We sell implements to owners of compact tractors: smallholders, orchards and grounds contractors. They ask for a tractor-mounted flail mower that cuts rough grass and light brush and leaves it chopped on the ground.

1. Hitch: category 1, with lower-link balls of 22 mm bore and 35 mm width that can be set 600 to 700 mm apart, a 19 mm top-link pin and a mast height of 460 mm.
2. Drive: up to 15 kW from the power take-off at 540 rpm, through a driveline with a 1-3/8 inch six-spline yoke. When the driver stops the take-off, the mower must not drive the tractor on.
3. Shield the input to at least 50 mm past the shaft's end. The driver must still reach the yoke's catch by hand.
4. Cut at least 1,150 mm in one pass. Overall width is at most 1,650 mm, for gates and trailers.
5. Mass at most 190 kg, without driveline.
6. Blade tips must run at 30 m/s or more.
7. At least three cutting heights, the lowest 35 mm or less and the highest 60 mm or more, held over uneven ground and set with hand tools.
8. Hidden stones and the odd jam must not wreck it, and stones must not fly out towards the driver.
9. It is carried raised over rough tracks; allow for 2.5 times its weight.
10. It works 60 hours a year for ten years, outdoors, in dust and wet. Owners change blades and belts themselves.
11. It must stand by itself when unhitched.
12. We expect to sell 1,000 a year at a middle price. Processes and suppliers are open.

---

**1. What the brief means in loads**

- The input torque is 15,000 W / 56.5 rad/s = 265 N·m.
- Carried raised, a mower of 169 kg pulls down with 169 × 9.81 × 2.5 = 4,140 N. I take that force as acting over the rotor, 309 mm behind the lower pins. With the mast of 460 mm the top link pulls 4,140 × 309/460 = 2,780 N, or about 1,400 N on each side of the frame.
- Shared evenly, each lower pin then carries 2,070 N upward and 1,390 N lengthwise, together 2,490 N.

**2. A rotor that forgives stones**

Fixed knives would pass every stone's blow to the bearings. I hang the blades on bolts so that they fold back.

- There are 27 stations at 45 mm pitch, each with two bent blades set as a Y. A pair sweeps 89 mm, so neighbouring cuts overlap by half. A 90 mm pitch would halve the blades, but one lost pair would leave a strip uncut.
- The outermost tips are 1,259 mm apart.
- Each three stations lie 120° apart and each next three 40° further round, so forces and couples balance.
- The blades are hardened 42CrMo4, bevelled on both edges so that a worn one can be turned.
- A blade of 0.11 kg with its centre 98 mm out pulls 0.11 × 240² × 0.098 = 620 N. At 25 mm lever that puts 620 × 25/170 = 91 MPa into the 12 mm bolt, before the bushes' own pull. The bolts are class 10.9 with a plain shank.

**3. From 540 rpm to 34 m/s in two steps**

The blade circle is 284 mm, so 30 m/s needs over 2,000 rpm. I choose 2,290 rpm, a ratio of 4.24.

- All of it in one bevel pair would take a 42-tooth wheel, 189 mm across at module 4.5.
- All of it in the belts would take a 450 mm pulley beside a 106 mm one. Their radii add up to 278 mm, more than the 273 mm between shafts.
- So the gears give 25:10 and the pulleys 180:106.

The belts are the jam protection, as they slip. At 12.7 m/s they pull 15,000/12.7 = 1,180 N. Three cogged XPA belts share this, and I estimate their capacity at 18 kW.

**4. A gearbox that lets the rotor coast**

Three sprung keys in the input shaft drive the bevel wheel through ramped pockets. When the take-off stops, the wheel overruns them.

The tooth force is 265 N·m / 47 mm = 5.6 kN. The pinion overhangs its bearings, so the nearer one carries about 11 kN and is a roller bearing, NU207. The gears are case-hardened 16MnCr5. The case is grey iron.

A keyed sleeve passes the torque to a solid 36 mm C45 cross shaft, which runs in a tube to the belts at the right end, seen from the front.

**5. Getting a long rotor into a welded hood**

A bolted-on side plate would let the rotor in easily but would weaken the box. I weld both 6.35 mm side plates to the 3.42 mm skin. The drive side has a 30 mm slot open at the bottom, through which the 25 mm stub rises; a small plate closes it.

Welded plates are never quite in line, so the rotor runs in self-aligning 2205 bearings. The drive end is held and the other floats 2 mm. The rotor tube runs 9 mm over the bearing housings, to keep twine and grit off them.

The belts load the C45 drive stub with about 1.5 times their pull: 1,770 N × 65 mm = 115 N·m, or 83 MPa at its 24.2 mm relief. I round that relief fully.

**6. Belt tension and belt changing**

The gearbox, tube and large pulley slide together along the belt line, pushed by an M16 jack bolt. They go 20 mm down to free the belts and 12 mm up as these wear. Slots in the upright and the tension plate guide them.

**7. Height on a roller, parking on skids**

Skids alone would put the weight on two 50 mm runners. A 139.7 mm roller, 1,272 mm long, spreads it across the cut. Its brackets swing about one bolt and are set by another. At 10, 20 and 30° down, the blades clear the ground by about 30, 51 and 69 mm. With the roller up, the skids carry the parked mower.

**8. Stopping stones at the front**

A rigid front lip low enough to stop stones would flatten the crop. Fourteen separate steel flaps on one rod give way to growth and fall back by their weight. They hang 150 mm down from the rod and end 15 mm below the blade tips. At 100 mm they would end 35 mm above the tips, and a stone could fly out beneath them. The two end flaps are notched to clear the skids, whose toes stand in front of the notches.

**9. Hitch frame**

Two flanged legs with pressed ribs bolt to the hood's lugs and to a top bracket. A welded frame would save eight bolts, but the crate would be 724 mm high instead of about 542.

The lower pins are S355, 22 mm. With the ball at its worst place between the lugs, the bending is 59 N·m / 1,045 mm³ = 56 MPa. Loose spacers let the balls stand up to 677 mm apart.

**10. Making it, at 1,000 a year**

- Hood, plates, brackets and frame: S235, but S355 for the frame's legs, laser cut and bent with one inside radius for each thickness. The skin is longer than our press brake, so it is butt welded under a lug.
- Flaps (13,000 wide ones) and blades (54,000): stamped. A second stroke notches the end flaps. The ribs stay clear of edges and curl.
- Gearbox shafts, stubs, pins and bushes: turned. The bearing seats of the gearbox shafts and rotor stubs are ground, with undercuts at the shoulders.
- Cross shaft: bright bar, milled and ground, as it is longer than our lathe.
- Case, lid and pulleys: sand cast, with draft and stock on machined faces.
- Input guard: injection moulded polyethylene.
- Bought: bearings, belts, locking bushes, seals, keys, circlips, linch pins, chain and fasteners.

**11. Order of assembly**

1. Weld the hood and the other weldments. Straighten and balance the rotor, then coat them all.
2. Bolt on the blades, fit bearings and housings, lift the rotor in from below and close the slot.
3. Fit roller and brackets, then flaps and rod, then skids.
4. Build the gearbox: input first, then lid, then pinion, sleeve and tube.
5. Set it on the hood with its jack, and bolt upright and tension plate.
6. Push in the cross shaft; fit its circlip and seal, the pulleys, belts and cover.
7. Add the input guard, A-frame and hitch pins. Fill with oil, grease and run.

**12. Check against the brief**

1. Hitch: pins met, 22 mm below and 19.5 mm holes for the 19 mm top-link pin. With the spacers in, the balls fit from 600 to 625 and from 647 to 677 mm apart, so links set otherwise must be shifted. Mast height met, 460 mm, as the legs lean 41° from upright. At 34.5° it would be 536 mm, and the mower would pitch differently as it is lifted. The mast stands at least 20 mm to one side of the balls' middle.
2. Drive: splines met, six on 34.87 mm for the 1-3/8 inch yoke. The freewheel, and gear teeth that I estimate close to their surface limit, are to be tested. So 15 kW isn't shown yet: the teeth must first be worked out in full, and widened if they fail, and the belts' 18 kW checked against their maker's tables.
3. Shield: met above and at the sides, 75 mm past the shaft's end; **missed** below, where the hand window leaves the shaft open. A cover that slides round the guard and latches shut must close the window, as the hood is too near for a hinged one; it must be slid open before the belts are freed. Its track, as the guard tapers, and a latch that a gloved hand can work are still to be worked out. Reaching the catch with a gloved hand is to be tested.
4. Width: met, 1,259 mm cut against 1,150 mm and 1,477 mm overall against 1,650 mm.
5. Mass: met, 169 kg against 190 kg.
6. Tip speed: met, 240 rad/s × 0.142 m = 34 m/s against 30 m/s.
7. Heights: met with the mower level, 30, 51 and 69 mm against 35 mm at most and 60 mm at least, and set with spanners. The highest also needs the skids lowered. How they hold over uneven ground is to be tested.
8. Stones: to be tested, and jams too. At the highest cut the flaps end 54 mm above the ground, 69 − 54 = 15 mm below the blade tips, so while they hang plumb a stone can pass beneath them only on its way down or off the ground. Growth that pushes them back 30° lifts their ends to about the height of the tips, as 150 × cos 30° = 130 mm, and further back a stone could fly out beneath them. The test must therefore be run in standing growth too. The gap itself stays open: a second row of flaps or chains to close it must be worked out before release. Flaps of this length press harder on the crop than short ones.
9. Transport: met for yield by my estimate, and to be tested. In legs of 4.76 mm S235 I estimate 300 to 350 MPa at the surface of the knees, above the 235 MPa yield, so they would rely on the section's plastic reserve. The legs are therefore 6.35 mm S355: about 350 × 4.76/6.35 = 262 MPa against 355, for some 2 kg more. Fatigue isn't in that sum, and must still be worked out for the knees and the lugs' welds.
10. Life: to be tested, in dust and wet too. I estimate 1,000 hours for the drive-end rotor bearing with shocks, against 600; the pinion's bearings are still to be worked out. Blades and belts change with hand tools.
11. Standing: met, on the skids, once the roller is set up. Their runners lie flat from 275 mm in front of the rotor to 132 mm behind it, and the weight lies about over it.
12. Price: not costed.

Other trade-offs: the slotted settings clamp on paint and will mark it. The scraper is soft steel, as it only wipes mud. At full belt take-up the large pulley's belts clear the cover's rim by only 1.3 mm. A welded rim can be further out than that, so it must be made larger.

To the buyer: the window's cover and the second row of flaps or chains are not yet in the model that follows. They hold up the release, because someone could be hurt.

design.py (build123d, millimetres) builds the pieces and their assembly, and ends with product, the parts list, where each made piece names the folder of its shop programs. Its other words: bodies: what moves as one, the first standing still; joins: how the copies of a body hold; joints: a tree, each at 0 in the pose drawn; couples: gears, screws, belts and cables; followers: pushed along until they touch; springs: their two ends; order: each copy with the way it comes from, and how far; show: about six seconds of the product at work; yearly: how many are made in a year; spec: the ratings, loads, sizes and flows of such a product. Part 1 of 3:

FILE: design.py
import math
from functools import cache

from build123d import *

# Side outlines are (y, z): y runs to the rear from the rotor's axis, z up from the ground.

# Stock and its inside bend radii
THIN, SKIN, LIGHT, PLATE, HEAVY, CHEEK = 1.9, 3.42, 4.76, 6.35, 7.94, 9.53
RADIUS = {SKIN: 4, LIGHT: 5, PLATE: 8, CHEEK: 12}
CLEAR = {6: 6.6, 8: 9, 10: 11, 12: 13, 16: 18}  # clearance holes
HEX = {6: (10, 4, 5.2, 7), 8: (13, 5.3, 6.8, 9.2), 10: (16, 6.4, 8.4, 11.4), 12: (18, 7.5, 10.8, 14.4), 16: (24, 10, 8, 8)}  # flats, head, nut, lock nut
WASHER = {8: (8.4, 16, 1.6), 10: (10.5, 20, 2), 12: (13, 24, 2.5)}
WIDE_WASHER = {8: (8.4, 24, 2), 10: (10.5, 30, 2.5), 12: (13, 37, 3)}
SPRING_WASHER = {8: (8.1, 14.8, 2), 10: (10.2, 18.1, 2.2), 12: (12.2, 21.1, 2.5)}

# Layout
HALF = 675  # to the inside of each side plate
OUT = HALF + PLATE
AXIS_Z = 165
TILT, CENTRES = 20, 273  # the belt line leans back from the rotor to the cross shaft
BELT_LINE = Pos(0, AXIS_Z) * Rot(0, 0, -TILT)


def on_belt(u, v):
    """The side outline's point v up the belt line and u behind it."""
    p = (BELT_LINE * Pos(u, v)).position
    return p.X, p.Y


def polar(r, angle, about=(0, 0)):
    return about[0] + r * math.cos(math.radians(angle)), about[1] + r * math.sin(math.radians(angle))


SHAFT_Y, SHAFT_Z = on_belt(0, CENTRES)

# Hood
ROOF = 164
ROOF_TOP = ROOF + SKIN / 2
HOOD_LINE = [(-343, 150), (-343, 179), (-159, 179), (-121, 279), on_belt(-62, ROOF), on_belt(66, ROOF), (163, 222), (170, 160)]  # middle of the skin
LUG_X = [-272, -164, 338, 446]
SEAM_X = LUG_X[2]  # the skin is longer than the press brake, so it is butt welded under a lug
SIDE_FOOT = [(170, 108), (128, 36), (-351, 36), (-351, 183)]
SIDE_TOP = [(2, 352), (127, 305), (171, 224), (180, 150)]
SPARE_HOLES = [(-175, 249), (-175, 197)]
DRIVE_HOLES, CROWN_HOLE = [(-34, 413), (5, 467)], (198, 451)
CROWN_R = 120
STIFFENER_W, FRONT_STIFFENER, REAR_STIFFENER = 28, (50, 435), (135, 205)  # from the plate's corner, length
LUG_OUTLINE = [(-341, 170), (-341, 303), (-48, 356), (6, 334), (6, 170)]
PIN_AT = (-309, 233)
FOOT_Y, FOOT_Z = (-297, -155), 291
UPRIGHT_X, UPRIGHT_FOOT, UPRIGHT_R, UPRIGHT_H, UPRIGHT_TOP, WING = -18, 47, 70, 151, 211, 100
SEAT_BOLTS = [(0, 48), (-36, -33), (36, -33)]  # across and along the belt line, from the cross shaft
TRAVEL = 40  # of the belt adjustment; half of it slackens the belts for changing
JACK_X, JACK_D, JACK_H, JACK_L = 580, 52, 37.5, 60

# A-frame; the holes take a category 1 top link pin, 19 mm
FRAME_X, LEAN, KNEE_Z = (LUG_X[0] + LUG_X[2]) / 2, 41, 324
KNEE_X = (LUG_X[2] - LUG_X[0] - PLATE) / 2 - PLATE
FORK = 52
LEG_L = (KNEE_X - FORK / 2 - CHEEK) / math.sin(math.radians(LEAN))
NECK_Z = KNEE_Z + LEG_L * math.cos(math.radians(LEAN))
LEG_FRONT, LEG_REAR, LEG_REAR_TOP, LEG_FLANGE, FOOT_H = -313, -140, -221, 15, 50
RIB_AT, RIB_TURN, RIB_L, RIB_W, RIB_H = (-246, 175), 93, 246, 46, 4
CHEEK_Y, CHEEK_W, CHEEK_TOP, CHEEK_SKIRT = -267, 90, 724, 105
TOP_HOLES, TOP_HOLE_D = [(-247, 693), (-280, 693)], 19.5  # 460 mm above the lower pins
TOP_BOLTS = [(-284, 20), (-243, 73)]  # y, and down the leg from the neck
HOOK_UP, HOOK_W, HOOK_Y, HOOK_BOLTS = 68, 44, (-325, -272), [(-284, 78), (-300, 60)]

# Lower hitch pins: category 1, 22 mm
PIN_D, PIN_L, PIN_HEAD, PIN_HOLE = 22, 184, (30, 12), 16
PIN_HEAD_X = (-301, 480)
PIN_STUD = (4.8, 8.4, 2.4)  # shank, head, its height; the thin chain is riveted to the pin instead of welded
SPACER, SPACER_X = (35, 23, 52), (-220, 388)
LINCH_D, LINCH_L, LINCH_HEAD, LINCH_RING, LINCH_WIRE, LINCH_OUT, LINCH_LEAN = 7.5, 42, (11, 10), 48, 2.5, 24.5, 40  # DIN 11023
LINCH_EYE = (6, 11, 3, 14)  # for the chain: hole, outside, thickness, its middle above the shank
LINK_WIRE, LINK_P, LINK_W, CHAIN_Y = 2.5, 24, 10, -357
CHAIN_SAG = ([(-309, 186), (-280, 134), (-240, 107), (-195, 120), (-152, 156)], [(484, 188), (446, 152), (400, 130), (360, 130), (328, 158)])

# Flaps
ROD_AT, ROD_D, ROD_END = (-325, 158), 10, 8
HANGER_X, HANGER_W, HANGER_TOP = (-475, -275, -75, 75, 275, 475), 22, 70  # they carry the rod between the flaps
FLAP_PITCH, FLAP_GAP, FLAP_DROP, CURL_R, CURL, NARROW_AT = 100, 2.6, 150, 5.6, 270, 7
FLAP_NOTCH = (18, 50)  # wide, high; the end flaps clear the skids and their bolt heads
FLAP_RIB_W, FLAP_RIB_H = 4, 1
FLAP_RIBS = [((24, -80), (24, -28)), ((15, -28), (4.5, -56))]  # the zigzag rib is four strokes that stand apart

# Skids
SKID_BOLTS, SKID_SLOT, SKID_TOP, SKID_NOTCH = [(-258, 52), (112, 52)], 24, 88, ((30, 125), 70)
SKID_X = OUT + WASHER[10][2]  # a plated washer on each bolt keeps the web off the side plate's paint
RUNNER_W, RUNNER_Y, TOE, TAIL = 50, (-275, 132), (110, 58, 60), (48, 32)  # toe: radius, angle, length; tail: angle, length

# Roller on its brackets
PIVOT, SETTING_R, SETTINGS = (105, 124), 52, (-12, -42)
BRACKET_HOLES = (8, -12, -32)
ROLLER_AT, ROLLER_D, ROLLER_WALL, ROLLER_HALF = (238, 85), 139.7, 3, 636
OVAL_TURN, OVAL_BOLTS, OVAL_FLANGE, OVAL_H = 15, 90, 12, 33.3  # UCFL204
ROLLER_JOURNAL, GRUB_TURNS, GRUB_BACK, GRUB_FLAT = 20, (30, 150), 4.8, (1, 10)  # each grub screw bears on a flat: deep, long
LEDGE_TURN, LEDGE_AT, LEDGE_SPAN, LEDGE_W = -38, 52, (-94, 42), 32
SCRAPER, SCRAPER_AT, SCRAPER_BOLT = (30, 4), -82, (-63, 20)

# Rotor
TUBE_D, TUBE_WALL, TUBE_HALF = 88.9, 5.5, 649  # the tube's ends run over the bearing housings, and keep twine and grit off them
STATIONS, STATION_PITCH, SWING_R = 27, 45, 64
LUG_W, LUG_GAP = 36, 48
BUSH_D, BUSH_L, EYE_D, EYE_L = 24, LUG_GAP / 2 - 0.15, 18, 5.5
BLADE_W, BLADE_NECK, BLADE_BEND, BLADE_R, BLADE_L, EDGE_LAND, EDGE_ANGLE = 35, 20, 38, 12, 60, 0.8, 25
FLAIL_BOLT = (80, 60)  # long, plain shank
PLUG_X, PLUG_L, STUB_D, JOURNAL_D = 628, 30, 35, 25
STUB_RELIEF = (1.5, 0.4)  # radius, depth
B2205, ROTOR_SEAL = (JOURNAL_D, 52, 18), (40, 55, 8)  # self-aligning, as the side plates are welded
UNIT_PCD, UNIT_FLANGE, UNIT_BOSS, UNIT_SEAT = 80, (98, 22), (71, 35), 12  # bearing housing, from the side plate inward
UNIT_CLIP, FLOAT = UNIT_SEAT + B2205[2], 2  # the drive end is held, the other floats; each roller end has that room too
GATE_W, GATE_HOLE = 30, 46
PULLER_GROOVE = (34, 3, 4)  # in the seal sleeve: diameter, width, from its outer end

# Belt drive: SPA grooves, the width of section A
PULLEY_X, PULLEY_W, GROOVE_PITCH, DATUM_W, GROOVE_DEPTH = 694, 50, 15, 11, 13.8
SLEEVE_L = PULLEY_X - HALF + UNIT_SEAT
LARGE_D, SMALL_D, BELT_TOP, BELT_H = 180, 106, 2.8, 10
LARGE_LOCK, SMALL_LOCK, LOCK_L = (35, 60), (22, 47), 41
COVER_R, COVER_DEPTH, COVER_LIP, POST_AT = (76, 108), 72, 2.5, 125
PEG_D, PEG_L = 10, 12  # two pegs keep the cover from turning on its bolt
LOUVRE, LOUVRE_ROWS = (70, 16, 7), [start + 24 * k for start in (-38, 215) for k in range(5)]

# Gearbox, about the point where its axes cross
GEAR_X = 78
MODULE, WHEEL_TEETH, PINION_TEETH, FACE, PRESSURE, SHIFT, BACKLASH = 4.5, 25, 10, 20, 22.5, 0.4, 0.3
CONE = MODULE * math.hypot(WHEEL_TEETH, PINION_TEETH) / 2
CASE_R, CASE_FRONT, CASE_REAR, CASE_SIDE, CASE_H, REGISTER = 65, 62, 63, 125, 66, 116
CASE_WALL, LEVEL_AT = 6, 67  # the level plug is at the rear, on the input's axis
COLUMNS, COLUMN_D = [(x, y) for x in (-52, 52) for y in (-50, 50)], 22
LOW_BOSS = (-52, -15)  # the seat's lower front bolt stands back, so that it clears the hood with the belts slack
MOUNTS = [(*COLUMNS[0], 1), (*COLUMNS[1], 1), (*LOW_BOSS, -1), (*COLUMNS[1], -1)]
CASE_TAPS = MOUNTS + [(*p, 1) for p in COLUMNS[2:]]
PLUGS = [(28, -30, 1), (0, 0, -1)]
LID_BOLTS = [(x, y) for x in (-60, 60) for y in (-28, 28)]
FLANGE_W, FLANGE_T, FLANGE_BOLTS = 96, 10, [(x, y) for x in (-36, 36) for y in (-36, 36)]
GASKET, TIGHT = 0.5, 0.012  # bearing journals are m5; the pinion's bearing seats are M7
EASY = 0.015  # the input's and the cross shaft's seats are H7: their bearings are pressed on at the bench, and slide into case, lid and tube
B6207, B6208, B6007, SEAL = (35, 72, 17), (40, 80, 18), (35, 62, 14), (35, 62, 10)
REAR_SEAT, FRONT_SEAT, PINION_SEAT, LID_NOSE = 33, 55, 64, 87
SHIM, SHIM_72, SHIM_80 = 0.5, (56, 71.8), (63, 79.8)  # DIN 988; picked on assembly: those beyond the gears set the mesh, the others take up the end play
SPREAD = 16  # between the pinion's bearings; the one at the teeth has rollers, as it carries 11 kN
PINION_CLIP = PINION_SEAT + 2 * B6207[2] + SPREAD
CASE_CLIP = PINION_CLIP + SHIM - 0.15
HUB, HUB_BORE, HUB_PLAY = (20, 50), 42, 0.2  # under load the wheel bears on its thrust ring
PAWL, PAWL_PLAY, PAWL_TOP, PAWL_FLOOR, PAWL_SPRING = (10, 8, 25), 0.25, 24, 12, (5, 0.6, 4)  # spring: outside, wire, its seat from the axis
SPLINE_D, SPLINE_ROOT, SPLINE_W, SPLINE_FROM, SPLINE_END, LOCK_GROOVE = 34.87, 28.6, 8.56, 96, 168, (38, 6.8, 29.4)  # ISO 500 type 1, 1-3/8 inch, six splines
KEYED_D, KEY, KEY_DEPTH, COUPLING_AT, COUPLING = 35, (10, 8, 36), 5, PINION_CLIP + 5.5, (50, 90)
SPLIT, CROSS_D = COUPLING_AT + COUPLING[1] / 2, 36
SHAFT_TUBE_D, SHAFT_TUBE_WALL, BOSS_D, BOSS_X, OUTER_SEAT, SOCKET = 63.5, 4, 80, (610, 672), 640, 4
TUBE_FROM = GEAR_X + CASE_SIDE + GASKET + FLANGE_T - SOCKET
SEAT_X, SEAT_W = UPRIGHT_X + LIGHT, 130
TENSION_OUTLINE, TENSION_BOLT, COLLAR = [(0, 64), (76, 36), (76, -36), (0, -64), (-76, -36), (-76, 36)], 58, (89, 4, 8)
GUARD_LINE, GUARD_WALL, GUARD_BOLT = [(60, 0), (62, 25), (97, 68), (99, 112), (103, 118), (105, 156)], 4, 42
GUARD_BOLTS = [polar(GUARD_BOLT, 45 + 90 * k) for k in range(4)]
GUARD_WINDOW = (100, 104, 82)  # wide, long, its middle from the base

ON = (Align.CENTER, Align.CENTER, Align.MIN)


def bend(a, b, t, angle, r=None, on=Plane.XY):
    """The bend along the edge a-b of a sheet that lies right of it, and the plane of the flange beyond."""
    a, b, r = on.from_local_coords(a), on.from_local_coords(b), r or RADIUS[t]
    edge, w, h = Plane((a + b) / 2, b - a, on.z_dir), (b - a).length / 2, t + r if angle > 0 else -r
    section = Face(Wire.make_polygon([edge.from_local_coords(p) for p in ((-w, 0, 0), (w, 0, 0), (w, 0, t), (-w, 0, t))]))
    zone = Solid.revolve(section, abs(angle), Axis(edge.from_local_coords((0, 0, h)), edge.x_dir * math.copysign(1, angle)))
    return zone, Plane(edge.location * Pos(0, 0, h) * Rot(angle, 0, 0) * Pos(0, 0, -h))


def turned(*outline):
    """A round body about z from its half outline (radius, z)."""
    with BuildPart() as body:
        with BuildSketch(Plane.XZ):
            Polygon(*outline, align=None)
        revolve(axis=Axis.Z)
    return body.part


def stepped(start, *steps, bore=0, edge=1.0):
    """A shaft or sleeve along z from (diameter, end) steps, with its ends chamfered."""
    outline = [p for (d, end), z in zip(steps, [start, *(end for _, end in steps)]) for p in ((d / 2, z), (d / 2, end))]
    (r0, z0), (r1, z1), r = outline[0], outline[-1], bore / 2
    inside = [(r + edge, z1), (r, z1 - edge), (r, z0 + edge), (r + edge, z0)] if bore else [(0, z1), (0, z0)]
    return turned((r0 - edge, z0), (r0, z0 + edge), *outline[1:-1], (r1, z1 - edge), (r1 - edge, z1), *inside)


def ring(bore, outside, length, at=0):
    return turned((bore / 2, at), (outside / 2, at), (outside / 2, at + length), (bore / 2, at + length))


def tangent(point, centre, r, side):
    """Where a line from the point touches a circle."""
    way = math.degrees(math.atan2(point[1] - centre[1], point[0] - centre[0]))
    return polar(r, way + side * math.degrees(math.acos(r / math.dist(point, centre))), centre)


def hull(*circles):
    """The convex outline round circles (x, y, r), listed anticlockwise."""
    pairs = list(zip(circles, circles[1:] + circles[:1]))
    ways = [math.degrees(math.atan2(b[1] - a[1], b[0] - a[0]) - math.acos((a[2] - b[2]) / math.dist(a[:2], b[:2]))) for a, b in pairs]
    with BuildSketch() as shape:
        with BuildLine():
            for (a, b), way, then in zip(pairs, ways, ways[1:] + ways[:1]):
                Line(polar(a[2], way, a), polar(b[2], way, b))
                CenterArc(b[:2], b[2], way, (then - way) % 360)
        make_face()
    return shape.sketch


def near(shape, *points):
    return [shape.vertices().sort_by_distance((*p, 0))[0] for p in points]


def rib(length, width, height):
    """A pressed rib with round ends and walls at 45 degrees."""
    with BuildPart() as form:
        with BuildSketch():
            SlotOverall(length + 2 * height, width + 2 * height)
        extrude(amount=height, taper=45)
    return form.part


def pressed(sheet, t, forms):
    with BuildPart() as piece:
        add(sheet)
        add([Pos(0, 0, t) * form for form in forms])
        add(forms, mode=Mode.SUBTRACT)
    return piece.part


# ---- Hood

def hood_section():
    with BuildSketch() as section:
        with BuildLine():
            FilletPolyline(*HOOD_LINE, radius=RADIUS[SKIN] + SKIN / 2)
        trace(line_width=SKIN)
    return section.sketch


def make_hood_skin(length=HALF + SEAM_X):
    with BuildPart() as skin:
        extrude(hood_section(), amount=length, dir=(0, 0, 1))
    return skin.part


def make_rod_hanger():
    r, tail = HANGER_W / 2, (HANGER_TOP - HANGER_W / 2, HOOD_LINE[1][1] - SKIN / 2 - ROD_AT[1])
    with BuildPart() as hanger:
        with BuildSketch():
            Circle(r)
            Polygon((-r, 0), tangent(tail, (0, 0), r, -1), tail, (-r, tail[1]), align=None)
            Circle((ROD_D + 1) / 2, mode=Mode.SUBTRACT)
        extrude(amount=THIN)
    return hanger.part


def make_cover_peg():
    with BuildPart() as peg:
        Cylinder(PEG_D / 2, PEG_L, align=ON)
    return peg.part


def make_hood_end_skin():
    with BuildPart() as skin:
        add(make_hood_skin(HALF - SEAM_X))
        with Locations(BELT_LINE * Pos(0, ROOF, JACK_X - SEAM_X) * Rot(90, 0, 0)):  # the jack bolt passes through when it is run down
            Cylinder(CLEAR[16] / 2, 2 * SKIN, mode=Mode.SUBTRACT)
    return skin.part


UNIT_BOLTS = [polar(UNIT_PCD / 2, 45 + 90 * k, (0, AXIS_Z)) for k in range(4)]
SETTING_HOLES = [polar(SETTING_R, a, PIVOT) for a in SETTINGS]
CROWN = [tangent(SIDE_FOOT[-1], (SHAFT_Y, SHAFT_Z), CROWN_R, -1), tangent(SIDE_FOOT[0], (SHAFT_Y, SHAFT_Z), CROWN_R, 1)]


def side_plate(top):
    with BuildPart() as plate:
        with BuildSketch() as side:
            Polygon(*(SIDE_FOOT + top)[::-1], align=None)
            fillet(near(side, SIDE_FOOT[2], SIDE_FOOT[3]), 45)
            fillet(near(side, SIDE_FOOT[0], SIDE_FOOT[1]), 15)
            for d, places in ((CLEAR[8], [*UNIT_BOLTS, PIVOT, *SETTING_HOLES]), (CLEAR[10], SKID_BOLTS + SPARE_HOLES), (ROD_D + 0.5, [ROD_AT])):
                with Locations(*places):
                    Circle(d / 2, mode=Mode.SUBTRACT)
        extrude(amount=PLATE)
    return plate.part


def make_left_side_plate():
    with BuildPart() as plate:
        add(side_plate(SIDE_TOP))
        with Locations((0, AXIS_Z, PLATE)):
            Hole(3)  # M6 for the grease nipple
    return plate.part


def make_drive_side_plate():
    with BuildPart() as plate:
        add(side_plate(CROWN))
        with Locations((SHAFT_Y, SHAFT_Z)):
            Cylinder(CROWN_R, PLATE, align=ON)
        with BuildSketch():
            with Locations((0, AXIS_Z)):  # the rotor's stub goes in by this slot
                Circle(GATE_HOLE / 2)
                Rectangle(GATE_W, AXIS_Z, align=(Align.CENTER, Align.MAX))
            with Locations(BELT_LINE * Pos(0, CENTRES)):
                SlotCenterToCenter(TRAVEL - 12, B6007[1] + 4, rotation=90)
                with Locations((-TENSION_BOLT, 0), (TENSION_BOLT, 0)):
                    Rectangle(12.5, 12.5)
            with Locations(*DRIVE_HOLES):
                Circle(CLEAR[10] / 2)
            with Locations(CROWN_HOLE):
                Circle(CLEAR[6] / 2)
        extrude(amount=PLATE, mode=Mode.SUBTRACT)
    return plate.part


def make_front_stiffener(length=FRONT_STIFFENER[1]):
    with BuildPart() as strip:
        with BuildSketch() as flat:
            Rectangle(length, STIFFENER_W, align=Align.MIN)
            fillet(flat.vertices().group_by(Axis.Y)[-1], 22)
        extrude(amount=PLATE)
    return strip.part


def make_rear_stiffener():
    return make_front_stiffener(REAR_STIFFENER[1])


def make_hitch_lug():
    with BuildSketch() as side:
        Polygon(*LUG_OUTLINE[::-1], align=None)
        fillet(near(side, LUG_OUTLINE[1]), 48)
        fillet(near(side, LUG_OUTLINE[2]), 110)
        add(hood_section(), mode=Mode.SUBTRACT)
    with BuildPart() as lug:
        extrude(side.faces().sort_by(Axis.Y)[-1], amount=PLATE, dir=(0, 0, 1))
        with Locations((*PIN_AT, PLATE)):
            Hole((PIN_D + 1) / 2)
        with Locations(*[(y, FOOT_Z, PLATE) for y in FOOT_Y]):
            Hole(CLEAR[12] / 2)
    return lug.part


def make_upright():
    with BuildPart() as upright:
        with BuildSketch():
            with BuildLine():
                Polyline((-UPRIGHT_R, UPRIGHT_H), (-UPRIGHT_FOOT, 0), (UPRIGHT_FOOT, 0), (UPRIGHT_R, UPRIGHT_H))
                ThreePointArc((UPRIGHT_R, UPRIGHT_H), (0, UPRIGHT_TOP), (-UPRIGHT_R, UPRIGHT_H))
            make_face()
        extrude(amount=LIGHT)
        foot, top = Vector(-UPRIGHT_FOOT, 0), Vector(-UPRIGHT_R, UPRIGHT_H)
        foot += (top - foot).normalized() * 1.6
        zone, wing = bend(foot, top, LIGHT, -90)
        add(zone)
        half = (top - foot).length / 2
        with BuildSketch(wing):
            Polygon((-half, 0), (half, 0), (half, 3), (6 - half, WING), (-half, WING), align=None)
        extrude(amount=LIGHT)
        mirror(about=Plane.YZ)
        with BuildSketch():
            with Locations(*[(u, CENTRES - ROOF_TOP + v) for u, v in SEAT_BOLTS]):
                SlotCenterToCenter(TRAVEL, CLEAR[12], rotation=90)
        extrude(amount=LIGHT, mode=Mode.SUBTRACT)
    return upright.part


def make_jack_boss():
    return stepped(0, (JACK_D, JACK_H), bore=16)  # tapped M16


POST_THREAD = 26


def make_cover_post():
    with BuildPart() as post:
        add(stepped(0, (22, COVER_DEPTH)))
        add(turned((0, COVER_DEPTH), (0, COVER_DEPTH - POST_THREAD - 7.5), (4.25, COVER_DEPTH - POST_THREAD - 5), (4.25, COVER_DEPTH - POST_THREAD), (5, COVER_DEPTH - POST_THREAD), (5, COVER_DEPTH)), mode=Mode.SUBTRACT)  # M10
    return post.part

# ---- A-frame: each piece is drawn for the right side, with x along the product's y

def plain_leg(holes):
    back = RADIUS[PLATE] * math.tan(math.radians(LEAN / 2))
    corners = [Vector(LEG_FRONT, back), Vector(LEG_REAR, back), Vector(LEG_REAR_TOP, LEG_L - 5), Vector(LEG_FRONT, LEG_L - 5)]
    with BuildPart() as leg:
        with BuildSketch():
            Polygon(*corners, align=None)
            for d, places in [(CLEAR[12], [(y, LEG_L - down) for y, down in TOP_BOLTS]), *holes]:
                with Locations(*places):
                    Circle(d / 2, mode=Mode.SUBTRACT)
        extrude(amount=PLATE)
        for a, b in ((corners[0] + Vector(0, 10), corners[3]), (corners[2], corners[1] + (corners[2] - corners[1]).normalized() * 10)):
            zone, flange = bend(a, b, PLATE, -90)
            add(zone)
            with BuildSketch(flange):
                Rectangle((b - a).length, LEG_FLANGE, align=(Align.CENTER, Align.MIN))
            extrude(amount=PLATE)
        zone, foot = bend(corners[1], corners[0], PLATE, -LEAN)
        add(zone)
        with BuildSketch(foot):
            Rectangle(LEG_REAR - LEG_FRONT, FOOT_H, align=(Align.CENTER, Align.MIN))
            with Locations(*[((LEG_FRONT + LEG_REAR) / 2 - y, KNEE_Z - FOOT_Z - back) for y in FOOT_Y]):
                Circle(CLEAR[12] / 2, mode=Mode.SUBTRACT)
        extrude(amount=PLATE)
    return leg.part

def ribbed(leg):
    return pressed(leg, PLATE, [Pos(*RIB_AT) * Rot(0, 0, RIB_TURN) * rib(RIB_L, RIB_W, RIB_H)])


def make_right_leg():
    return ribbed(plain_leg([(CLEAR[6], HOOK_BOLTS)]))


def make_left_leg():
    return ribbed(plain_leg([])).mirror(Plane.YZ)


def make_right_cheek():
    back = RADIUS[CHEEK] * math.tan(math.radians(LEAN / 2))
    with BuildPart() as cheek:
        with BuildSketch() as ear:
            with Locations((CHEEK_Y, back)):
                Rectangle(CHEEK_W, CHEEK_TOP - NECK_Z - back, align=(Align.CENTER, Align.MIN))
            fillet(ear.vertices().group_by(Axis.Y)[-1], 18)
            with Locations(*[(y, z - NECK_Z) for y, z in TOP_HOLES]):
                Circle(TOP_HOLE_D / 2, mode=Mode.SUBTRACT)
        extrude(amount=CHEEK)
        zone, skirt = bend((CHEEK_Y + CHEEK_W / 2, back), (CHEEK_Y - CHEEK_W / 2, back), CHEEK, LEAN)
        add(zone)
        with BuildSketch(skirt) as flat:
            Rectangle(CHEEK_W, CHEEK_SKIRT, align=(Align.CENTER, Align.MIN))
            fillet(flat.vertices().group_by(Axis.Y)[-1], 10)
            with Locations(*[(CHEEK_Y - y, down - back) for y, down in TOP_BOLTS]):
                Circle(CLEAR[12] / 2, mode=Mode.SUBTRACT)
        extrude(amount=CHEEK)
    return cheek.part


def make_left_cheek():
    return make_right_cheek().mirror(Plane.YZ)


def make_bridge():
    with BuildPart() as bridge:
        Box(FORK, CHEEK_W - 6, PLATE, align=ON)
    return bridge.part


def make_driveline_hook():
    w = HOOK_W / 2
    with BuildPart() as hook:
        with BuildSketch() as flat:
            with Locations((HOOK_Y[0], HOOK_UP)):
                Rectangle(HOOK_Y[1] - HOOK_Y[0], HOOK_W, align=(Align.MIN, Align.CENTER))
            fillet(flat.vertices().group_by(Axis.X)[-1], 5)
            with Locations(*HOOK_BOLTS):
                Circle(CLEAR[6] / 2, mode=Mode.SUBTRACT)
        extrude(amount=LIGHT)
        zone, arm = bend((HOOK_Y[0], HOOK_UP - w), (HOOK_Y[0], HOOK_UP + w), LIGHT, -90)
        add(zone)
        with BuildSketch(arm):
            with BuildLine():  # the cradle for the driveline
                Polyline((-w, 14), (-w, 0), (w, 0), (w, 8))
                ThreePointArc((w, 8), (-9, 42), (-10, 80))
                ThreePointArc((-10, 80), (-13, 85), (-18, 82))
                ThreePointArc((-18, 82), (-24, 50), (-w, 14))
            make_face()
        extrude(amount=LIGHT)
    return hook.part


def plain_hitch_pin():
    with BuildPart() as pin:
        add(turned((0, -PIN_HEAD[1]), (PIN_HEAD[0] / 2 - 2, -PIN_HEAD[1]), (PIN_HEAD[0] / 2, 2 - PIN_HEAD[1]), (PIN_HEAD[0] / 2, 0), (PIN_D / 2, 0), (PIN_D / 2, PIN_L - 4), (PIN_D / 2 - 2.5, PIN_L), (0, PIN_L)))
        with Locations((0, 0, PIN_L - PIN_HOLE)):
            Cylinder((LINCH_D + 0.5) / 2, PIN_D + 2, rotation=(90, 0, 0), mode=Mode.SUBTRACT)
    return pin.part


def make_hitch_pin():
    """Its stud is peened over the chain's first link."""
    (shank, head, height), under = PIN_STUD, -PIN_HEAD[1] - LINK_WIRE
    with BuildPart() as pin:
        add(plain_hitch_pin())
        add(turned((0, under - height), (shank / 2, under - height), (head / 2, under - height / 2), (head / 2, under), (shank / 2, under), (shank / 2, -PIN_HEAD[1]), (0, -PIN_HEAD[1])))
    return pin.part


def make_pin_spacer():
    return stepped(0, (SPACER[0], SPACER[2]), bore=SPACER[1])


# ---- Flaps

def plain_flap(width):
    with BuildPart() as flap:
        with BuildSketch():
            Rectangle(width, FLAP_DROP, align=(Align.CENTER, Align.MAX))
        extrude(amount=THIN)
        add(bend((-width / 2, 0), (width / 2, 0), THIN, -CURL, CURL_R)[0])
    return flap.part


FLAP_STROKES = [(s * (a[0] + b[0]) / 2, (a[1] + b[1]) / 2, math.degrees(math.atan2(b[1] - a[1], s * (b[0] - a[0]))), math.dist(a, b) + FLAP_RIB_W) for a, b in FLAP_RIBS for s in (-1, 1)]


def make_flap():
    return pressed(plain_flap(FLAP_PITCH - FLAP_GAP), THIN, [Pos(x, y) * Rot(0, 0, turn) * rib(length, FLAP_RIB_W, FLAP_RIB_H) for x, y, turn, length in FLAP_STROKES])


def make_narrow_flap():
    return plain_flap(FLAP_PITCH / 2 - FLAP_GAP)


def make_right_end_flap():
    width, height = FLAP_NOTCH
    with BuildPart() as flap:
        add(make_flap())
        with Locations(((FLAP_PITCH - FLAP_GAP) / 2, -FLAP_DROP, 0)):
            Box(2 * width, 2 * height, 4 * THIN, mode=Mode.SUBTRACT)
    return flap.part


def make_left_end_flap():
    return make_right_end_flap().mirror(Plane.YZ)


ROD_PIN_X = OUT + 1.5 * WASHER[10][2] + 2.3


def make_flap_rod():
    with BuildPart() as rod:
        Cylinder(ROD_D / 2, 2 * (ROD_PIN_X + ROD_END))
        with Locations((0, 0, -ROD_PIN_X), (0, 0, ROD_PIN_X)):
            Cylinder(2, ROD_D + 2, rotation=(90, 0, 0), mode=Mode.SUBTRACT)
    return rod.part


# ---- Skids, roller

def make_skid_runner():
    w = RUNNER_W / 2
    with BuildPart() as runner:
        with BuildSketch():
            with Locations((0, RUNNER_Y[0])):
                Rectangle(RUNNER_W, RUNNER_Y[1] - RUNNER_Y[0], align=(Align.CENTER, Align.MIN))
        extrude(amount=PLATE)
        for (zone, end), length in ((bend((w, RUNNER_Y[0]), (-w, RUNNER_Y[0]), PLATE, TOE[1], TOE[0]), TOE[2]), (bend((-w, RUNNER_Y[1]), (w, RUNNER_Y[1]), PLATE, TAIL[0]), TAIL[1])):
            add(zone)
            with BuildSketch(end) as tip:
                Rectangle(RUNNER_W, length, align=(Align.CENTER, Align.MIN))
                fillet(tip.vertices().group_by(Axis.Y)[-1], 10)
            extrude(amount=PLATE)
    return runner.part


def make_skid_web():
    toe, heel, hump = (RUNNER_Y[0], PLATE + TOE[0]), (RUNNER_Y[1], PLATE + RADIUS[PLATE]), (SKID_BOLTS[1][0], SKID_BOLTS[1][1] + SKID_SLOT)
    toe_end, heel_end = polar(TOE[0], -90 - TOE[1], toe), polar(RADIUS[PLATE], TAIL[0] - 90, heel)
    nose, tail = polar((SKID_TOP - toe_end[1]) / math.sin(math.radians(TOE[1])), 180 - TOE[1], toe_end), polar(TAIL[1] / 2 - 2, TAIL[0], heel_end)
    crest = SKID_TOP - hump[1]
    with BuildPart() as web:
        with BuildSketch() as side:
            with BuildLine():
                Polyline((hump[0], SKID_TOP), nose, toe_end)
                RadiusArc(toe_end, (toe[0], PLATE), -TOE[0])
                Line((toe[0], PLATE), (heel[0], PLATE))
                RadiusArc((heel[0], PLATE), heel_end, -RADIUS[PLATE])
                Polyline(heel_end, tail, tangent(tail, hump, crest, 1))
                RadiusArc(tangent(tail, hump, crest, 1), (hump[0], SKID_TOP), -crest)
            make_face()
            with Locations(SKID_NOTCH[0]):
                Circle(SKID_NOTCH[1], mode=Mode.SUBTRACT)
            fillet(near(side, *[(SKID_NOTCH[0][0] + s * SKID_NOTCH[1] * 0.85, SKID_TOP) for s in (-1, 1)]), 10)
            with Locations(*[(y, z + SKID_SLOT / 2) for y, z in SKID_BOLTS]):
                SlotCenterToCenter(SKID_SLOT, CLEAR[10], rotation=90, mode=Mode.SUBTRACT)
        extrude(amount=LIGHT)
    return web.part


OVAL_HOLES = [polar(s * OVAL_BOLTS / 2, OVAL_TURN, ROLLER_AT) for s in (-1, 1)]
LEDGE = Pos(*ROLLER_AT) * Rot(0, 0, LEDGE_TURN)
LEDGE_ENDS = [tuple((LEDGE * Pos(s, LEDGE_AT)).position)[:2] for s in LEDGE_SPAN]


def make_right_roller_bracket():
    with BuildPart() as bracket:
        with BuildSketch():
            add(hull((*PIVOT, 13), (*OVAL_HOLES[0], 12.5), (*ROLLER_AT, 31), (*OVAL_HOLES[1], 15), (180, 130, 15)))
            Polygon(ROLLER_AT, polar(15, -55, OVAL_HOLES[1]), LEDGE_ENDS[1], LEDGE_ENDS[0], (180, 145), align=None)
            for d, places in ((CLEAR[8], [PIVOT, *[polar(SETTING_R, a, PIVOT) for a in BRACKET_HOLES]]), (CLEAR[10], OVAL_HOLES)):
                with Locations(*places):
                    Circle(d / 2, mode=Mode.SUBTRACT)
        extrude(amount=LIGHT)
        zone, ledge = bend(*LEDGE_ENDS, LIGHT, -90)
        add(zone)
        with BuildSketch(ledge) as flat:
            Rectangle(LEDGE_SPAN[1] - LEDGE_SPAN[0], LEDGE_W, align=(Align.CENTER, Align.MIN))
            fillet(flat.vertices().group_by(Axis.Y)[-1], 5)
            with Locations((SCRAPER_BOLT[0] - sum(LEDGE_SPAN) / 2, SCRAPER_BOLT[1])):
                Circle(CLEAR[10] / 2, mode=Mode.SUBTRACT)
        extrude(amount=LIGHT)
    return bracket.part


def make_left_roller_bracket():
    return make_right_roller_bracket().mirror(Plane.XY)


SCRAPER_HALF, SCRAPER_X = OUT - RADIUS[LIGHT] - 1, OUT - RADIUS[LIGHT] - SCRAPER_BOLT[1]


def make_scraper():
    leg, wall = SCRAPER
    with BuildPart() as bar:
        with BuildSketch():
            Polygon((0, 0), (leg, 0), (leg, wall), (wall, wall), (wall, leg), (0, leg), align=None)
        extrude(amount=SCRAPER_HALF, both=True)
        with Locations(*[(SCRAPER_BOLT[0] - SCRAPER_AT, 0, s * SCRAPER_X) for s in (-1, 1)]):
            Cylinder(CLEAR[10] / 2, 3 * wall, rotation=(90, 0, 0), mode=Mode.SUBTRACT)
    return bar.part


def make_roller_tube():
    return ring(ROLLER_D - 2 * ROLLER_WALL, ROLLER_D, 2 * ROLLER_HALF, -ROLLER_HALF)


CAP_X = ROLLER_HALF - 5 - CHEEK


def make_roller_cap():
    return ring(25.3, ROLLER_D - 2 * ROLLER_WALL - 0.4, CHEEK)


FLAT_AT = OUT - OVAL_H + GRUB_BACK - CAP_X


def roller_stub_blank():
    return stepped(-8, (25, CHEEK), (28, OUT - OVAL_H - FLOAT - CAP_X), (ROLLER_JOURNAL, OUT - 2 - CAP_X))


def make_roller_stub():
    depth, length = GRUB_FLAT
    with BuildPart() as shaft:
        add(roller_stub_blank())
        with Locations(*[Rot(0, 0, -turn) * Pos(ROLLER_JOURNAL / 2, 0, FLAT_AT) for turn in GRUB_TURNS]):
            Box(2 * depth, ROLLER_JOURNAL, length, mode=Mode.SUBTRACT)
    return shaft.part


# ---- Rotor

def make_rotor_tube():
    return ring(TUBE_D - 2 * TUBE_WALL, TUBE_D, 2 * TUBE_HALF, -TUBE_HALF)


def make_rotor_plug():
    return stepped(-PLUG_L, (TUBE_D - 2 * TUBE_WALL - 0.3, 0), bore=STUB_D)


RELIEF, STUB_COLLAR, STUB_NECK = 2, 4, 31
IDLE_SHOULDER, DRIVE_SHOULDER = HALF - UNIT_CLIP - FLOAT - PLUG_X, HALF - UNIT_CLIP - PLUG_X
IDLE_SEATS = [(JOURNAL_D + TIGHT, IDLE_SHOULDER + 1, IDLE_SHOULDER + B2205[2] + 2)]
DRIVE_SEATS = [(JOURNAL_D + TIGHT, DRIVE_SHOULDER + 1, DRIVE_SHOULDER + B2205[2]), (JOURNAL_D - 0.02, DRIVE_SHOULDER + B2205[2], PULLEY_X - 1 - PLUG_X)]


def reliefs(places):
    """Undercuts for the grinding wheel at the shoulders."""
    return [ring(d - 0.6, d + 1, RELIEF, z) for d, z in places]


def stub(shoulder, seats, *more):
    r, depth = STUB_RELIEF
    with BuildPart() as shaft:
        add(stepped(-PLUG_L - 10, (STUB_D - 0.06, 0), (40, STUB_COLLAR), (STUB_NECK, shoulder + r), *[(d, end) for d, _, end in seats], *more))
        with BuildSketch(Plane.XZ):  # the relief is fully rounded, as the belts bend the stub here at every turn
            with Locations((JOURNAL_D / 2 - depth, shoulder)):
                SlotOverall(10, 2 * r, align=Align.MIN)
        revolve(axis=Axis.Z, mode=Mode.SUBTRACT)
    return shaft.part


def make_idle_stub():
    return stub(IDLE_SHOULDER, IDLE_SEATS)


def make_drive_stub():
    return stub(DRIVE_SHOULDER, DRIVE_SEATS, (SMALL_LOCK[0], PULLEY_X + LOCK_L + 3 - PLUG_X))


UNIT_TAPS = [polar(UNIT_PCD / 2, a) for a in (45, 135, 225, 315, 90)]
GREASE_WAY, GREASE_D, GREASE_THREAD = Pos(UNIT_FLANGE[0] / 2, 0, UNIT_SEAT - 1.8) * Rot(0, 90, 0), 3, 11  # it ends between seal and bearing


def make_rotor_bearing_housing():
    seal, seat, end = ROTOR_SEAL[1] / 2, B2205[1] / 2, UNIT_BOSS[1]
    with BuildPart() as housing:
        add(stepped(0, UNIT_FLANGE, UNIT_BOSS))
        add(turned((0, 0), (seal + 0.5, 0), (seal, 1), (seal, ROTOR_SEAL[2] + 0.3), (23, ROTOR_SEAL[2] + 0.3), (23, UNIT_SEAT), (seat, UNIT_SEAT), (seat, end - 0.6), (seat + 0.6, end), (0, end)), mode=Mode.SUBTRACT)
        add(ring(50, 55, 2.15, UNIT_CLIP), mode=Mode.SUBTRACT)  # DIN 472
        with Locations(*[(*p, UNIT_FLANGE[1]) for p in UNIT_TAPS]):
            Hole(4)  # M8
        add(GREASE_WAY * tapped(6, GREASE_THREAD), mode=Mode.SUBTRACT)
        with Locations(GREASE_WAY):
            Cylinder(GREASE_D / 2, UNIT_FLANGE[0] - ROTOR_SEAL[0], mode=Mode.SUBTRACT)
    return housing.part


def make_blade_lug():
    with BuildPart() as lug:
        with BuildSketch():
            Circle(LUG_W / 2)
            Rectangle(SWING_R, LUG_W, align=(Align.MAX, Align.CENTER))
            with Locations((-SWING_R, 0)):
                Circle(TUBE_D / 2, mode=Mode.SUBTRACT)
            Circle(12.5 / 2, mode=Mode.SUBTRACT)
        extrude(amount=HEAVY)
    return lug.part


def make_blade_bush():
    return stepped(0, (EYE_D, EYE_L), (BUSH_D, BUSH_L), bore=12.3, edge=0.5)


BLADE_ZONE, BLADE_EYE = bend((-BLADE_W / 2, 0), (BLADE_W / 2, 0), LIGHT, -BLADE_BEND, BLADE_R)


def plain_blade():
    with BuildPart() as blade:
        with BuildSketch():
            Rectangle(BLADE_W, BLADE_L, align=(Align.CENTER, Align.MAX))
        extrude(amount=LIGHT)
        add(BLADE_ZONE)
        with BuildSketch(BLADE_EYE):
            Rectangle(BLADE_W, BLADE_NECK, align=(Align.CENTER, Align.MIN))
            with Locations((0, BLADE_NECK)):
                Circle(BLADE_W / 2)
                Circle((EYE_D + 0.5) / 2, mode=Mode.SUBTRACT)
        extrude(amount=LIGHT)
    return blade.part


def make_blade():
    run = LIGHT / math.tan(math.radians(EDGE_ANGLE))
    with BuildPart() as blade:
        add(plain_blade())
        with BuildSketch(Plane.XZ):  # both edges are bevelled, so that a worn blade can be turned
            Polygon((BLADE_W / 2, EDGE_LAND), (BLADE_W / 2, EDGE_LAND + LIGHT), (BLADE_W / 2 - run, EDGE_LAND + LIGHT), align=None)
            mirror(about=Plane.YZ)
        extrude(amount=BLADE_L, both=True, mode=Mode.SUBTRACT)
    return blade.part


def make_seal_sleeve():
    """It slides on, is nipped between the bearing and the locking bush, and is drawn off by its groove."""
    d, width, land = PULLER_GROOVE
    with BuildPart() as sleeve:
        add(stepped(0, (ROTOR_SEAL[0], SLEEVE_L), bore=JOURNAL_D + 0.03))
        add(ring(d, ROTOR_SEAL[0] + 1, width, SLEEVE_L - land - width), mode=Mode.SUBTRACT)
    return sleeve.part


def make_slot_cover():
    with BuildPart() as cover:
        with BuildSketch():
            Polygon(*[(s * (GATE_W - 1) / 2, z) for s, z in ((-1, SIDE_FOOT[1][1]), (1, SIDE_FOOT[1][1]), (1, AXIS_Z - GATE_HOLE / 2), (-1, AXIS_Z - GATE_HOLE / 2))], align=None)
            with Locations((0, AXIS_Z - UNIT_PCD / 2)):
                Circle(CLEAR[8] / 2, mode=Mode.SUBTRACT)
        extrude(amount=PLATE)
    return cover.part


# ---- Belt drive

GROOVES = [PULLEY_W / 2 + k * GROOVE_PITCH for k in (-1, 0, 1)]
DISH = (44, 72, 26, 0.12)  # inner and outer radius, depth, slope


def vee(pitch_d, depth=GROOVE_DEPTH):
    """A groove's width at its mouth and at that depth; ISO 4183."""
    flank = math.tan(math.radians(19 if pitch_d > 118 else 17))
    return DATUM_W + 2 * BELT_TOP * flank, DATUM_W - 2 * (depth - BELT_TOP) * flank


def pulley(pitch_d, bore):
    top, (w, low) = pitch_d / 2 + BELT_TOP, (width / 2 for width in vee(pitch_d))
    with BuildPart() as wheel:
        add(stepped(0, (2 * top, PULLEY_W), bore=bore))
        add([turned((top, z - w), (top, z + w), (top - GROOVE_DEPTH, z + low), (top - GROOVE_DEPTH, z - low)) for z in GROOVES], mode=Mode.SUBTRACT)
    return wheel.part


def make_small_pulley():
    return pulley(SMALL_D, SMALL_LOCK[1])


def dish(stock=0.0):
    """The cast hollow between hub and rim."""
    inner, outer, depth, slope = DISH
    with BuildPart() as hollow:
        add(turned((inner - slope * stock, PULLEY_W + stock), (inner + slope * depth, PULLEY_W - depth), (outer - slope * depth, PULLEY_W - depth), (outer + slope * stock, PULLEY_W + stock)))
        fillet(hollow.edges().group_by(Axis.Z)[0], 4)
    return hollow.part


def make_large_pulley():
    with BuildPart() as wheel:
        add(pulley(LARGE_D, LARGE_LOCK[1]))
        add(dish(), mode=Mode.SUBTRACT)
    return wheel.part


def oval(low, high):
    return hull((0, 0, low), (0, CENTRES, high))


def make_cover_rim():
    with BuildPart() as rim:
        with BuildSketch():
            add(oval(*COVER_R))
            add(oval(COVER_R[0] - THIN, COVER_R[1] - THIN), mode=Mode.SUBTRACT)
            with Locations(Rot(0, 0, -math.degrees(math.asin((COVER_R[1] - COVER_R[0]) / CENTRES))) * Pos(COVER_R[0], CENTRES / 2)):
                Rectangle(4 * THIN, 0.5, mode=Mode.SUBTRACT)  # the welded seam
        extrude(amount=COVER_DEPTH)
    return rim.part


def plain_cover_face():
    with BuildPart() as face:
        with BuildSketch():
            add(oval(COVER_R[0] + COVER_LIP, COVER_R[1] + COVER_LIP))
            with Locations((0, POST_AT)):
                Circle(CLEAR[10] / 2, mode=Mode.SUBTRACT)
        extrude(amount=THIN)
    return face.part


def make_cover_face():
    length, width, height = LOUVRE
    with BuildPart() as louvre:
        with BuildSketch(Plane.YZ):
            Polygon((-width / 2, 0), (width / 2, 0), (-width / 2, height), align=None)
        extrude(amount=length, both=True)
        with BuildSketch(Plane.XZ):
            Trapezoid(length, height, 45, align=(Align.CENTER, Align.MIN))
        extrude(amount=width, both=True, mode=Mode.INTERSECT)
    return pressed(plain_cover_face(), THIN, [Pos(0, v) * louvre.part for v in LOUVRE_ROWS])


# ---- Gearbox

def bevel(teeth):
    """Pitch, tip and root cone angles of a straight bevel gear, in radians, and its profile shift."""
    pitch, shift = math.asin(MODULE * teeth / 2 / CONE), SHIFT if teeth == PINION_TEETH else -SHIFT
    return pitch, pitch + math.atan((0.9 + shift) * MODULE / CONE), pitch - math.atan((1.15 - shift) * MODULE / CONE), shift

def gap_flank(teeth):
    """One flank of the tooth gap that faces +x, at the heel, from root to tip: a spherical involute through its last three points."""
    pitch, tip, root, shift = bevel(teeth)
    base = math.asin(math.sin(pitch) * math.cos(math.radians(PRESSURE)))
    unwound = lambda cone: math.acos(math.cos(cone) / math.cos(base)) / math.sin(base) - math.acos(math.tan(base) / math.tan(cone)) if cone > base else 0
    half = (math.pi / 2 - 2 * shift * math.tan(math.radians(PRESSURE)) + BACKLASH / 2 / MODULE) / teeth - unwound(pitch)
    low, high = max(root, base), tip + 0.005
    rays = [Vector(math.sin(c) * math.cos(half + unwound(c)), math.sin(c) * math.sin(half + unwound(c)), math.cos(c)) for c in [root] * (root < base) + [low, 0.55 * low + 0.45 * high, high]]
    return [ray * (CONE / ray.dot(Vector(math.sin(pitch), 0, math.cos(pitch)))) for ray in rays]


def tooth_gaps(teeth):
    pitch, flank = bevel(teeth)[0], gap_flank(teeth)
    flank.append(flank[-1] + Vector(math.cos(pitch), 0, -math.sin(pitch)) * 3)
    sections = []
    for size in (0.6, 1.2):
        left, right = [[Vector(p.X, s * p.Y, p.Z) * size for p in flank] for s in (1, -1)]
        with BuildLine() as outline:
            Polyline(*left[-4::-1], *right[:-3])
            ThreePointArc(*right[-4:-1])
            Polyline(right[-2], right[-1], left[-1], left[-2])
            ThreePointArc(*left[-4:-1])
        sections.append(outline.wire())
    gap = Solid.make_loft(sections, ruled=True)
    return [Rot(0, 0, 360 * k / teeth) * gap for k in range(teeth)]


def on_cone(teeth, cone, distance):
    """(radius, z) where a cone meets the back cone at that distance from the apex."""
    reach = distance / math.cos(cone - bevel(teeth)[0])
    return reach * math.sin(cone), reach * math.cos(cone)


def ramp_pocket():
    """The freewheel's pocket for one pawl: a driving face, a roof and a ramp."""
    w = (PAWL[0] + PAWL_PLAY) / 2
    return [(HUB_BORE / 2 - 3, w), (PAWL_TOP, w), (PAWL_TOP, -w), tangent((PAWL_TOP, -w), (0, 0), HUB_BORE / 2 - 0.5, -1)]


def wheel_blank():
    _, tip, root, _ = bevel(WHEEL_TEETH)
    toe, heel = on_cone(WHEEL_TEETH, tip, CONE - FACE), on_cone(WHEEL_TEETH, tip, CONE)
    r = HUB_BORE / 2
    return turned((r, HUB[0] + 1), (r + 1, HUB[0]), (toe[0] - 3.5, HUB[0]), (toe[0] - 1, toe[1]), toe, heel, (heel[0], heel[1] + 1), (heel[0] - 3, 28), (heel[0] - 3, 34), (34, 34), (34, HUB[1] - 1), (33, HUB[1]), (r + 1, HUB[1]), (r, HUB[1] - 1))

def make_bevel_wheel():
    with BuildPart() as wheel:
        add(wheel_blank())
        add(tooth_gaps(WHEEL_TEETH), mode=Mode.SUBTRACT)
        with BuildSketch():
            with PolarLocations(0, 3):
                Polygon(*ramp_pocket()[::-1], align=None)
        extrude(amount=HUB[1], mode=Mode.SUBTRACT)
    return wheel.part


def keyway(z, floor, length, width=KEY[0]):
    """A closed keyway that faces +x."""
    with BuildPart() as slot:
        with BuildSketch(Plane((floor, 0, z), (0, 0, 1), (1, 0, 0))):
            SlotOverall(length, width)
        extrude(amount=20)
    return slot.part


PINION_KEY, SHAFT_KEY, END_GAP = SPLIT - 22, 25, 2.5  # the gap takes up the length of the welded tube
SLEEVE_KEYWAY = (KEY[0] + 0.1, KEYED_D / 2 + 3.3)
SLEEVE_SCREW = Pos(0.015 - KEYED_D / 2 - 5, 0, PINION_KEY - COUPLING_AT) * Rot(0, -90, 0)  # opposite the key, set with thread locker
KEY_FLOOR = KEYED_D / 2 - KEY_DEPTH


def pinion_blank():
    tip = bevel(PINION_TEETH)[1]
    toe, heel = on_cone(PINION_TEETH, tip, CONE - FACE), on_cone(PINION_TEETH, tip, CONE)
    r, end = (B6207[0] + TIGHT) / 2, (KEYED_D - 0.03) / 2
    with BuildPart() as blank:
        add(turned((0, toe[1]), toe, heel, (heel[0], heel[1] + 1), (22.5, PINION_SEAT - 3), (22.5, PINION_SEAT), (r, PINION_SEAT), (r, COUPLING_AT - 1), (end, COUPLING_AT - 1), (end, SPLIT - 1.3), (end - 1, SPLIT - 0.3), (0, SPLIT - 0.3)))
        add([*reliefs(PINION_RELIEFS), ring(33, 40, 1.6, PINION_CLIP)], mode=Mode.SUBTRACT)  # DIN 471
    return blank.part


def make_pinion_shaft():
    with BuildPart() as pinion:
        add(pinion_blank())
        add([*tooth_gaps(PINION_TEETH), keyway(PINION_KEY, KEY_FLOOR, KEY[2])], mode=Mode.SUBTRACT)
    return pinion.part


SPLINE_GAP = 2 * (SPLINE_ROOT / 2 * math.tan(math.pi / 6) - SPLINE_W / 2 / math.cos(math.pi / 6))  # at its floor


INPUT_SEATS = [(B6208[0] + TIGHT, -REAR_SEAT - B6208[2], -REAR_SEAT - 1), (HUB_BORE - 0.06, HUB[0] + 1, HUB[1]), (B6207[0] + TIGHT, HUB[1] + 1, LID_NOSE + 2)]
INPUT_RELIEFS = [(B6208[0], -REAR_SEAT - RELIEF), (HUB_BORE, HUB[0] - HUB_PLAY), (B6207[0], HUB[1])]
PINION_SEATS = [(B6207[0] + TIGHT, PINION_SEAT + 1, COUPLING_AT - 1), (KEYED_D - 0.03, COUPLING_AT - 1, SPLIT - 0.3)]
PINION_RELIEFS = [(B6207[0], PINION_SEAT)]


def input_blank():
    with BuildPart() as blank:
        add(stepped(-REAR_SEAT - B6208[2], (B6208[0] + TIGHT, -REAR_SEAT), (48, HUB[0] - HUB_PLAY), *[(d, end) for d, _, end in INPUT_SEATS[1:]], (SPLINE_D, SPLINE_END), edge=2))
        add(reliefs(INPUT_RELIEFS), mode=Mode.SUBTRACT)
    return blank.part


def make_input_shaft():
    with BuildPart() as gap:
        with BuildSketch(Plane((SPLINE_ROOT / 2, 0, SPLINE_END), (0, 0, 1), (1, 0, 0))):
            SlotOverall(2 * (SPLINE_END - SPLINE_FROM), SPLINE_GAP)
        extrude(amount=5, taper=-30)
    with BuildPart() as shaft:
        add(input_blank())
        with Locations((0, 0, SPLINE_END - LOCK_GROOVE[0])):
            Torus(LOCK_GROOVE[2] / 2 + LOCK_GROOVE[1], LOCK_GROOVE[1], mode=Mode.SUBTRACT)  # for the yoke's locking pin
        add([Rot(0, 0, 60 * k) * gap.part for k in range(6)], mode=Mode.SUBTRACT)
        add([Rot(0, 0, 120 * k) * keyway(sum(HUB) / 2, PAWL_FLOOR, PAWL[2] + PAWL_PLAY, PAWL[0] + PAWL_PLAY) for k in range(3)], mode=Mode.SUBTRACT)
        with Locations(*[Rot(0, 0, 120 * k) * Pos(PAWL_SPRING[2], 0, sum(HUB) / 2) * Rot(0, 90, 0) for k in range(3)]):
            Cylinder(PAWL_SPRING[0] / 2 + 0.25, PAWL_FLOOR, align=ON, mode=Mode.SUBTRACT)
    return shaft.part


def make_freewheel_spring():
    return ring(PAWL_SPRING[0] - 2 * PAWL_SPRING[1], PAWL_SPRING[0], PAWL_TOP - PAWL[1] - PAWL_SPRING[2])


def make_thrust_ring():
    return stepped(HUB[1], (54, FRONT_SEAT - 2), (45, FRONT_SEAT), bore=B6207[0] + 0.1, edge=0.5)


def sleeve_blank():
    """One half is bored for the pinion, the other, with a lead-in, for the cross shaft."""
    r, length = CROSS_D / 2, COUPLING[1]
    with BuildPart() as blank:
        add(stepped(0, COUPLING, bore=KEYED_D, edge=0.5))
        add(turned((0, length / 2), (r, length / 2), (r, length - 2), (r + 1.5, length), (0, length)), mode=Mode.SUBTRACT)
    return blank.part


def make_coupling_sleeve():
    with BuildPart() as sleeve:
        add(sleeve_blank())
        Box(SLEEVE_KEYWAY[1], SLEEVE_KEYWAY[0], COUPLING[1], align=(Align.MIN, Align.CENTER, Align.MIN), mode=Mode.SUBTRACT)
        with Locations(SLEEVE_SCREW):
            Cylinder(3, 14, mode=Mode.SUBTRACT)  # M6
    return sleeve.part


# The cross shaft is one bright bar; it is longer than the lathe, so its ends are ground from the solid
CROSS_FROM, CROSS_SEAT, CROSS_END = COUPLING[1] / 2 + END_GAP, OUTER_SEAT - GEAR_X - SPLIT, PULLEY_X + PULLEY_W - GEAR_X - SPLIT
CROSS_SEATS = [(CROSS_D - 0.06, END_GAP, CROSS_FROM), (B6007[0] + TIGHT, CROSS_SEAT, CROSS_SEAT + B6007[2]), (LARGE_LOCK[0], CROSS_SEAT + B6007[2], CROSS_END)]
CROSS_LEAD = [(CROSS_D / 2, CROSS_END - 5), (16, CROSS_END)]  # the lead-in for the seal's lip, DIN 3760


def make_cross_shaft():
    with BuildPart() as shaft:
        add(turned((0, END_GAP), (CROSS_D / 2, END_GAP), *CROSS_LEAD, (0, CROSS_END)))
        add([ring(d, CROSS_D + 1, end - start, start) for d, start, end in CROSS_SEATS], mode=Mode.SUBTRACT)
        add(keyway(SHAFT_KEY, KEY_FLOOR, KEY[2]), mode=Mode.SUBTRACT)
    return shaft.part


def make_inner_spacer():
    return stepped(0, (43, SPREAD - 0.1), bore=B6207[0] + 0.2, edge=0.5)


def make_outer_spacer():
    return stepped(0, (B6207[1] - 0.2, SPREAD - 0.1), bore=63, edge=0.5)


INPUT, OUTPUT = Rot(90, 0, 0), Rot(0, 90, 0)  # z along the input shaft, z along the pinion


STOCK = 2.5  # on the machined faces of castings


def cast_flange(outline, low, high):
    """A flange with that outline between two corners on the parting, with draft both ways."""
    with BuildPart() as flange:
        with BuildSketch():
            with Locations(low):
                Rectangle(high[0] - low[0], high[1] - low[1], align=Align.MIN)
        extrude(amount=CASE_H, both=True, taper=1.2)
        extrude(outline, amount=200, both=True, mode=Mode.INTERSECT)
    return flange.part


def tube_outline():
    with BuildSketch() as outline:
        RectangleRounded(FLANGE_W, FLANGE_W, 12)
    return outline.sketch
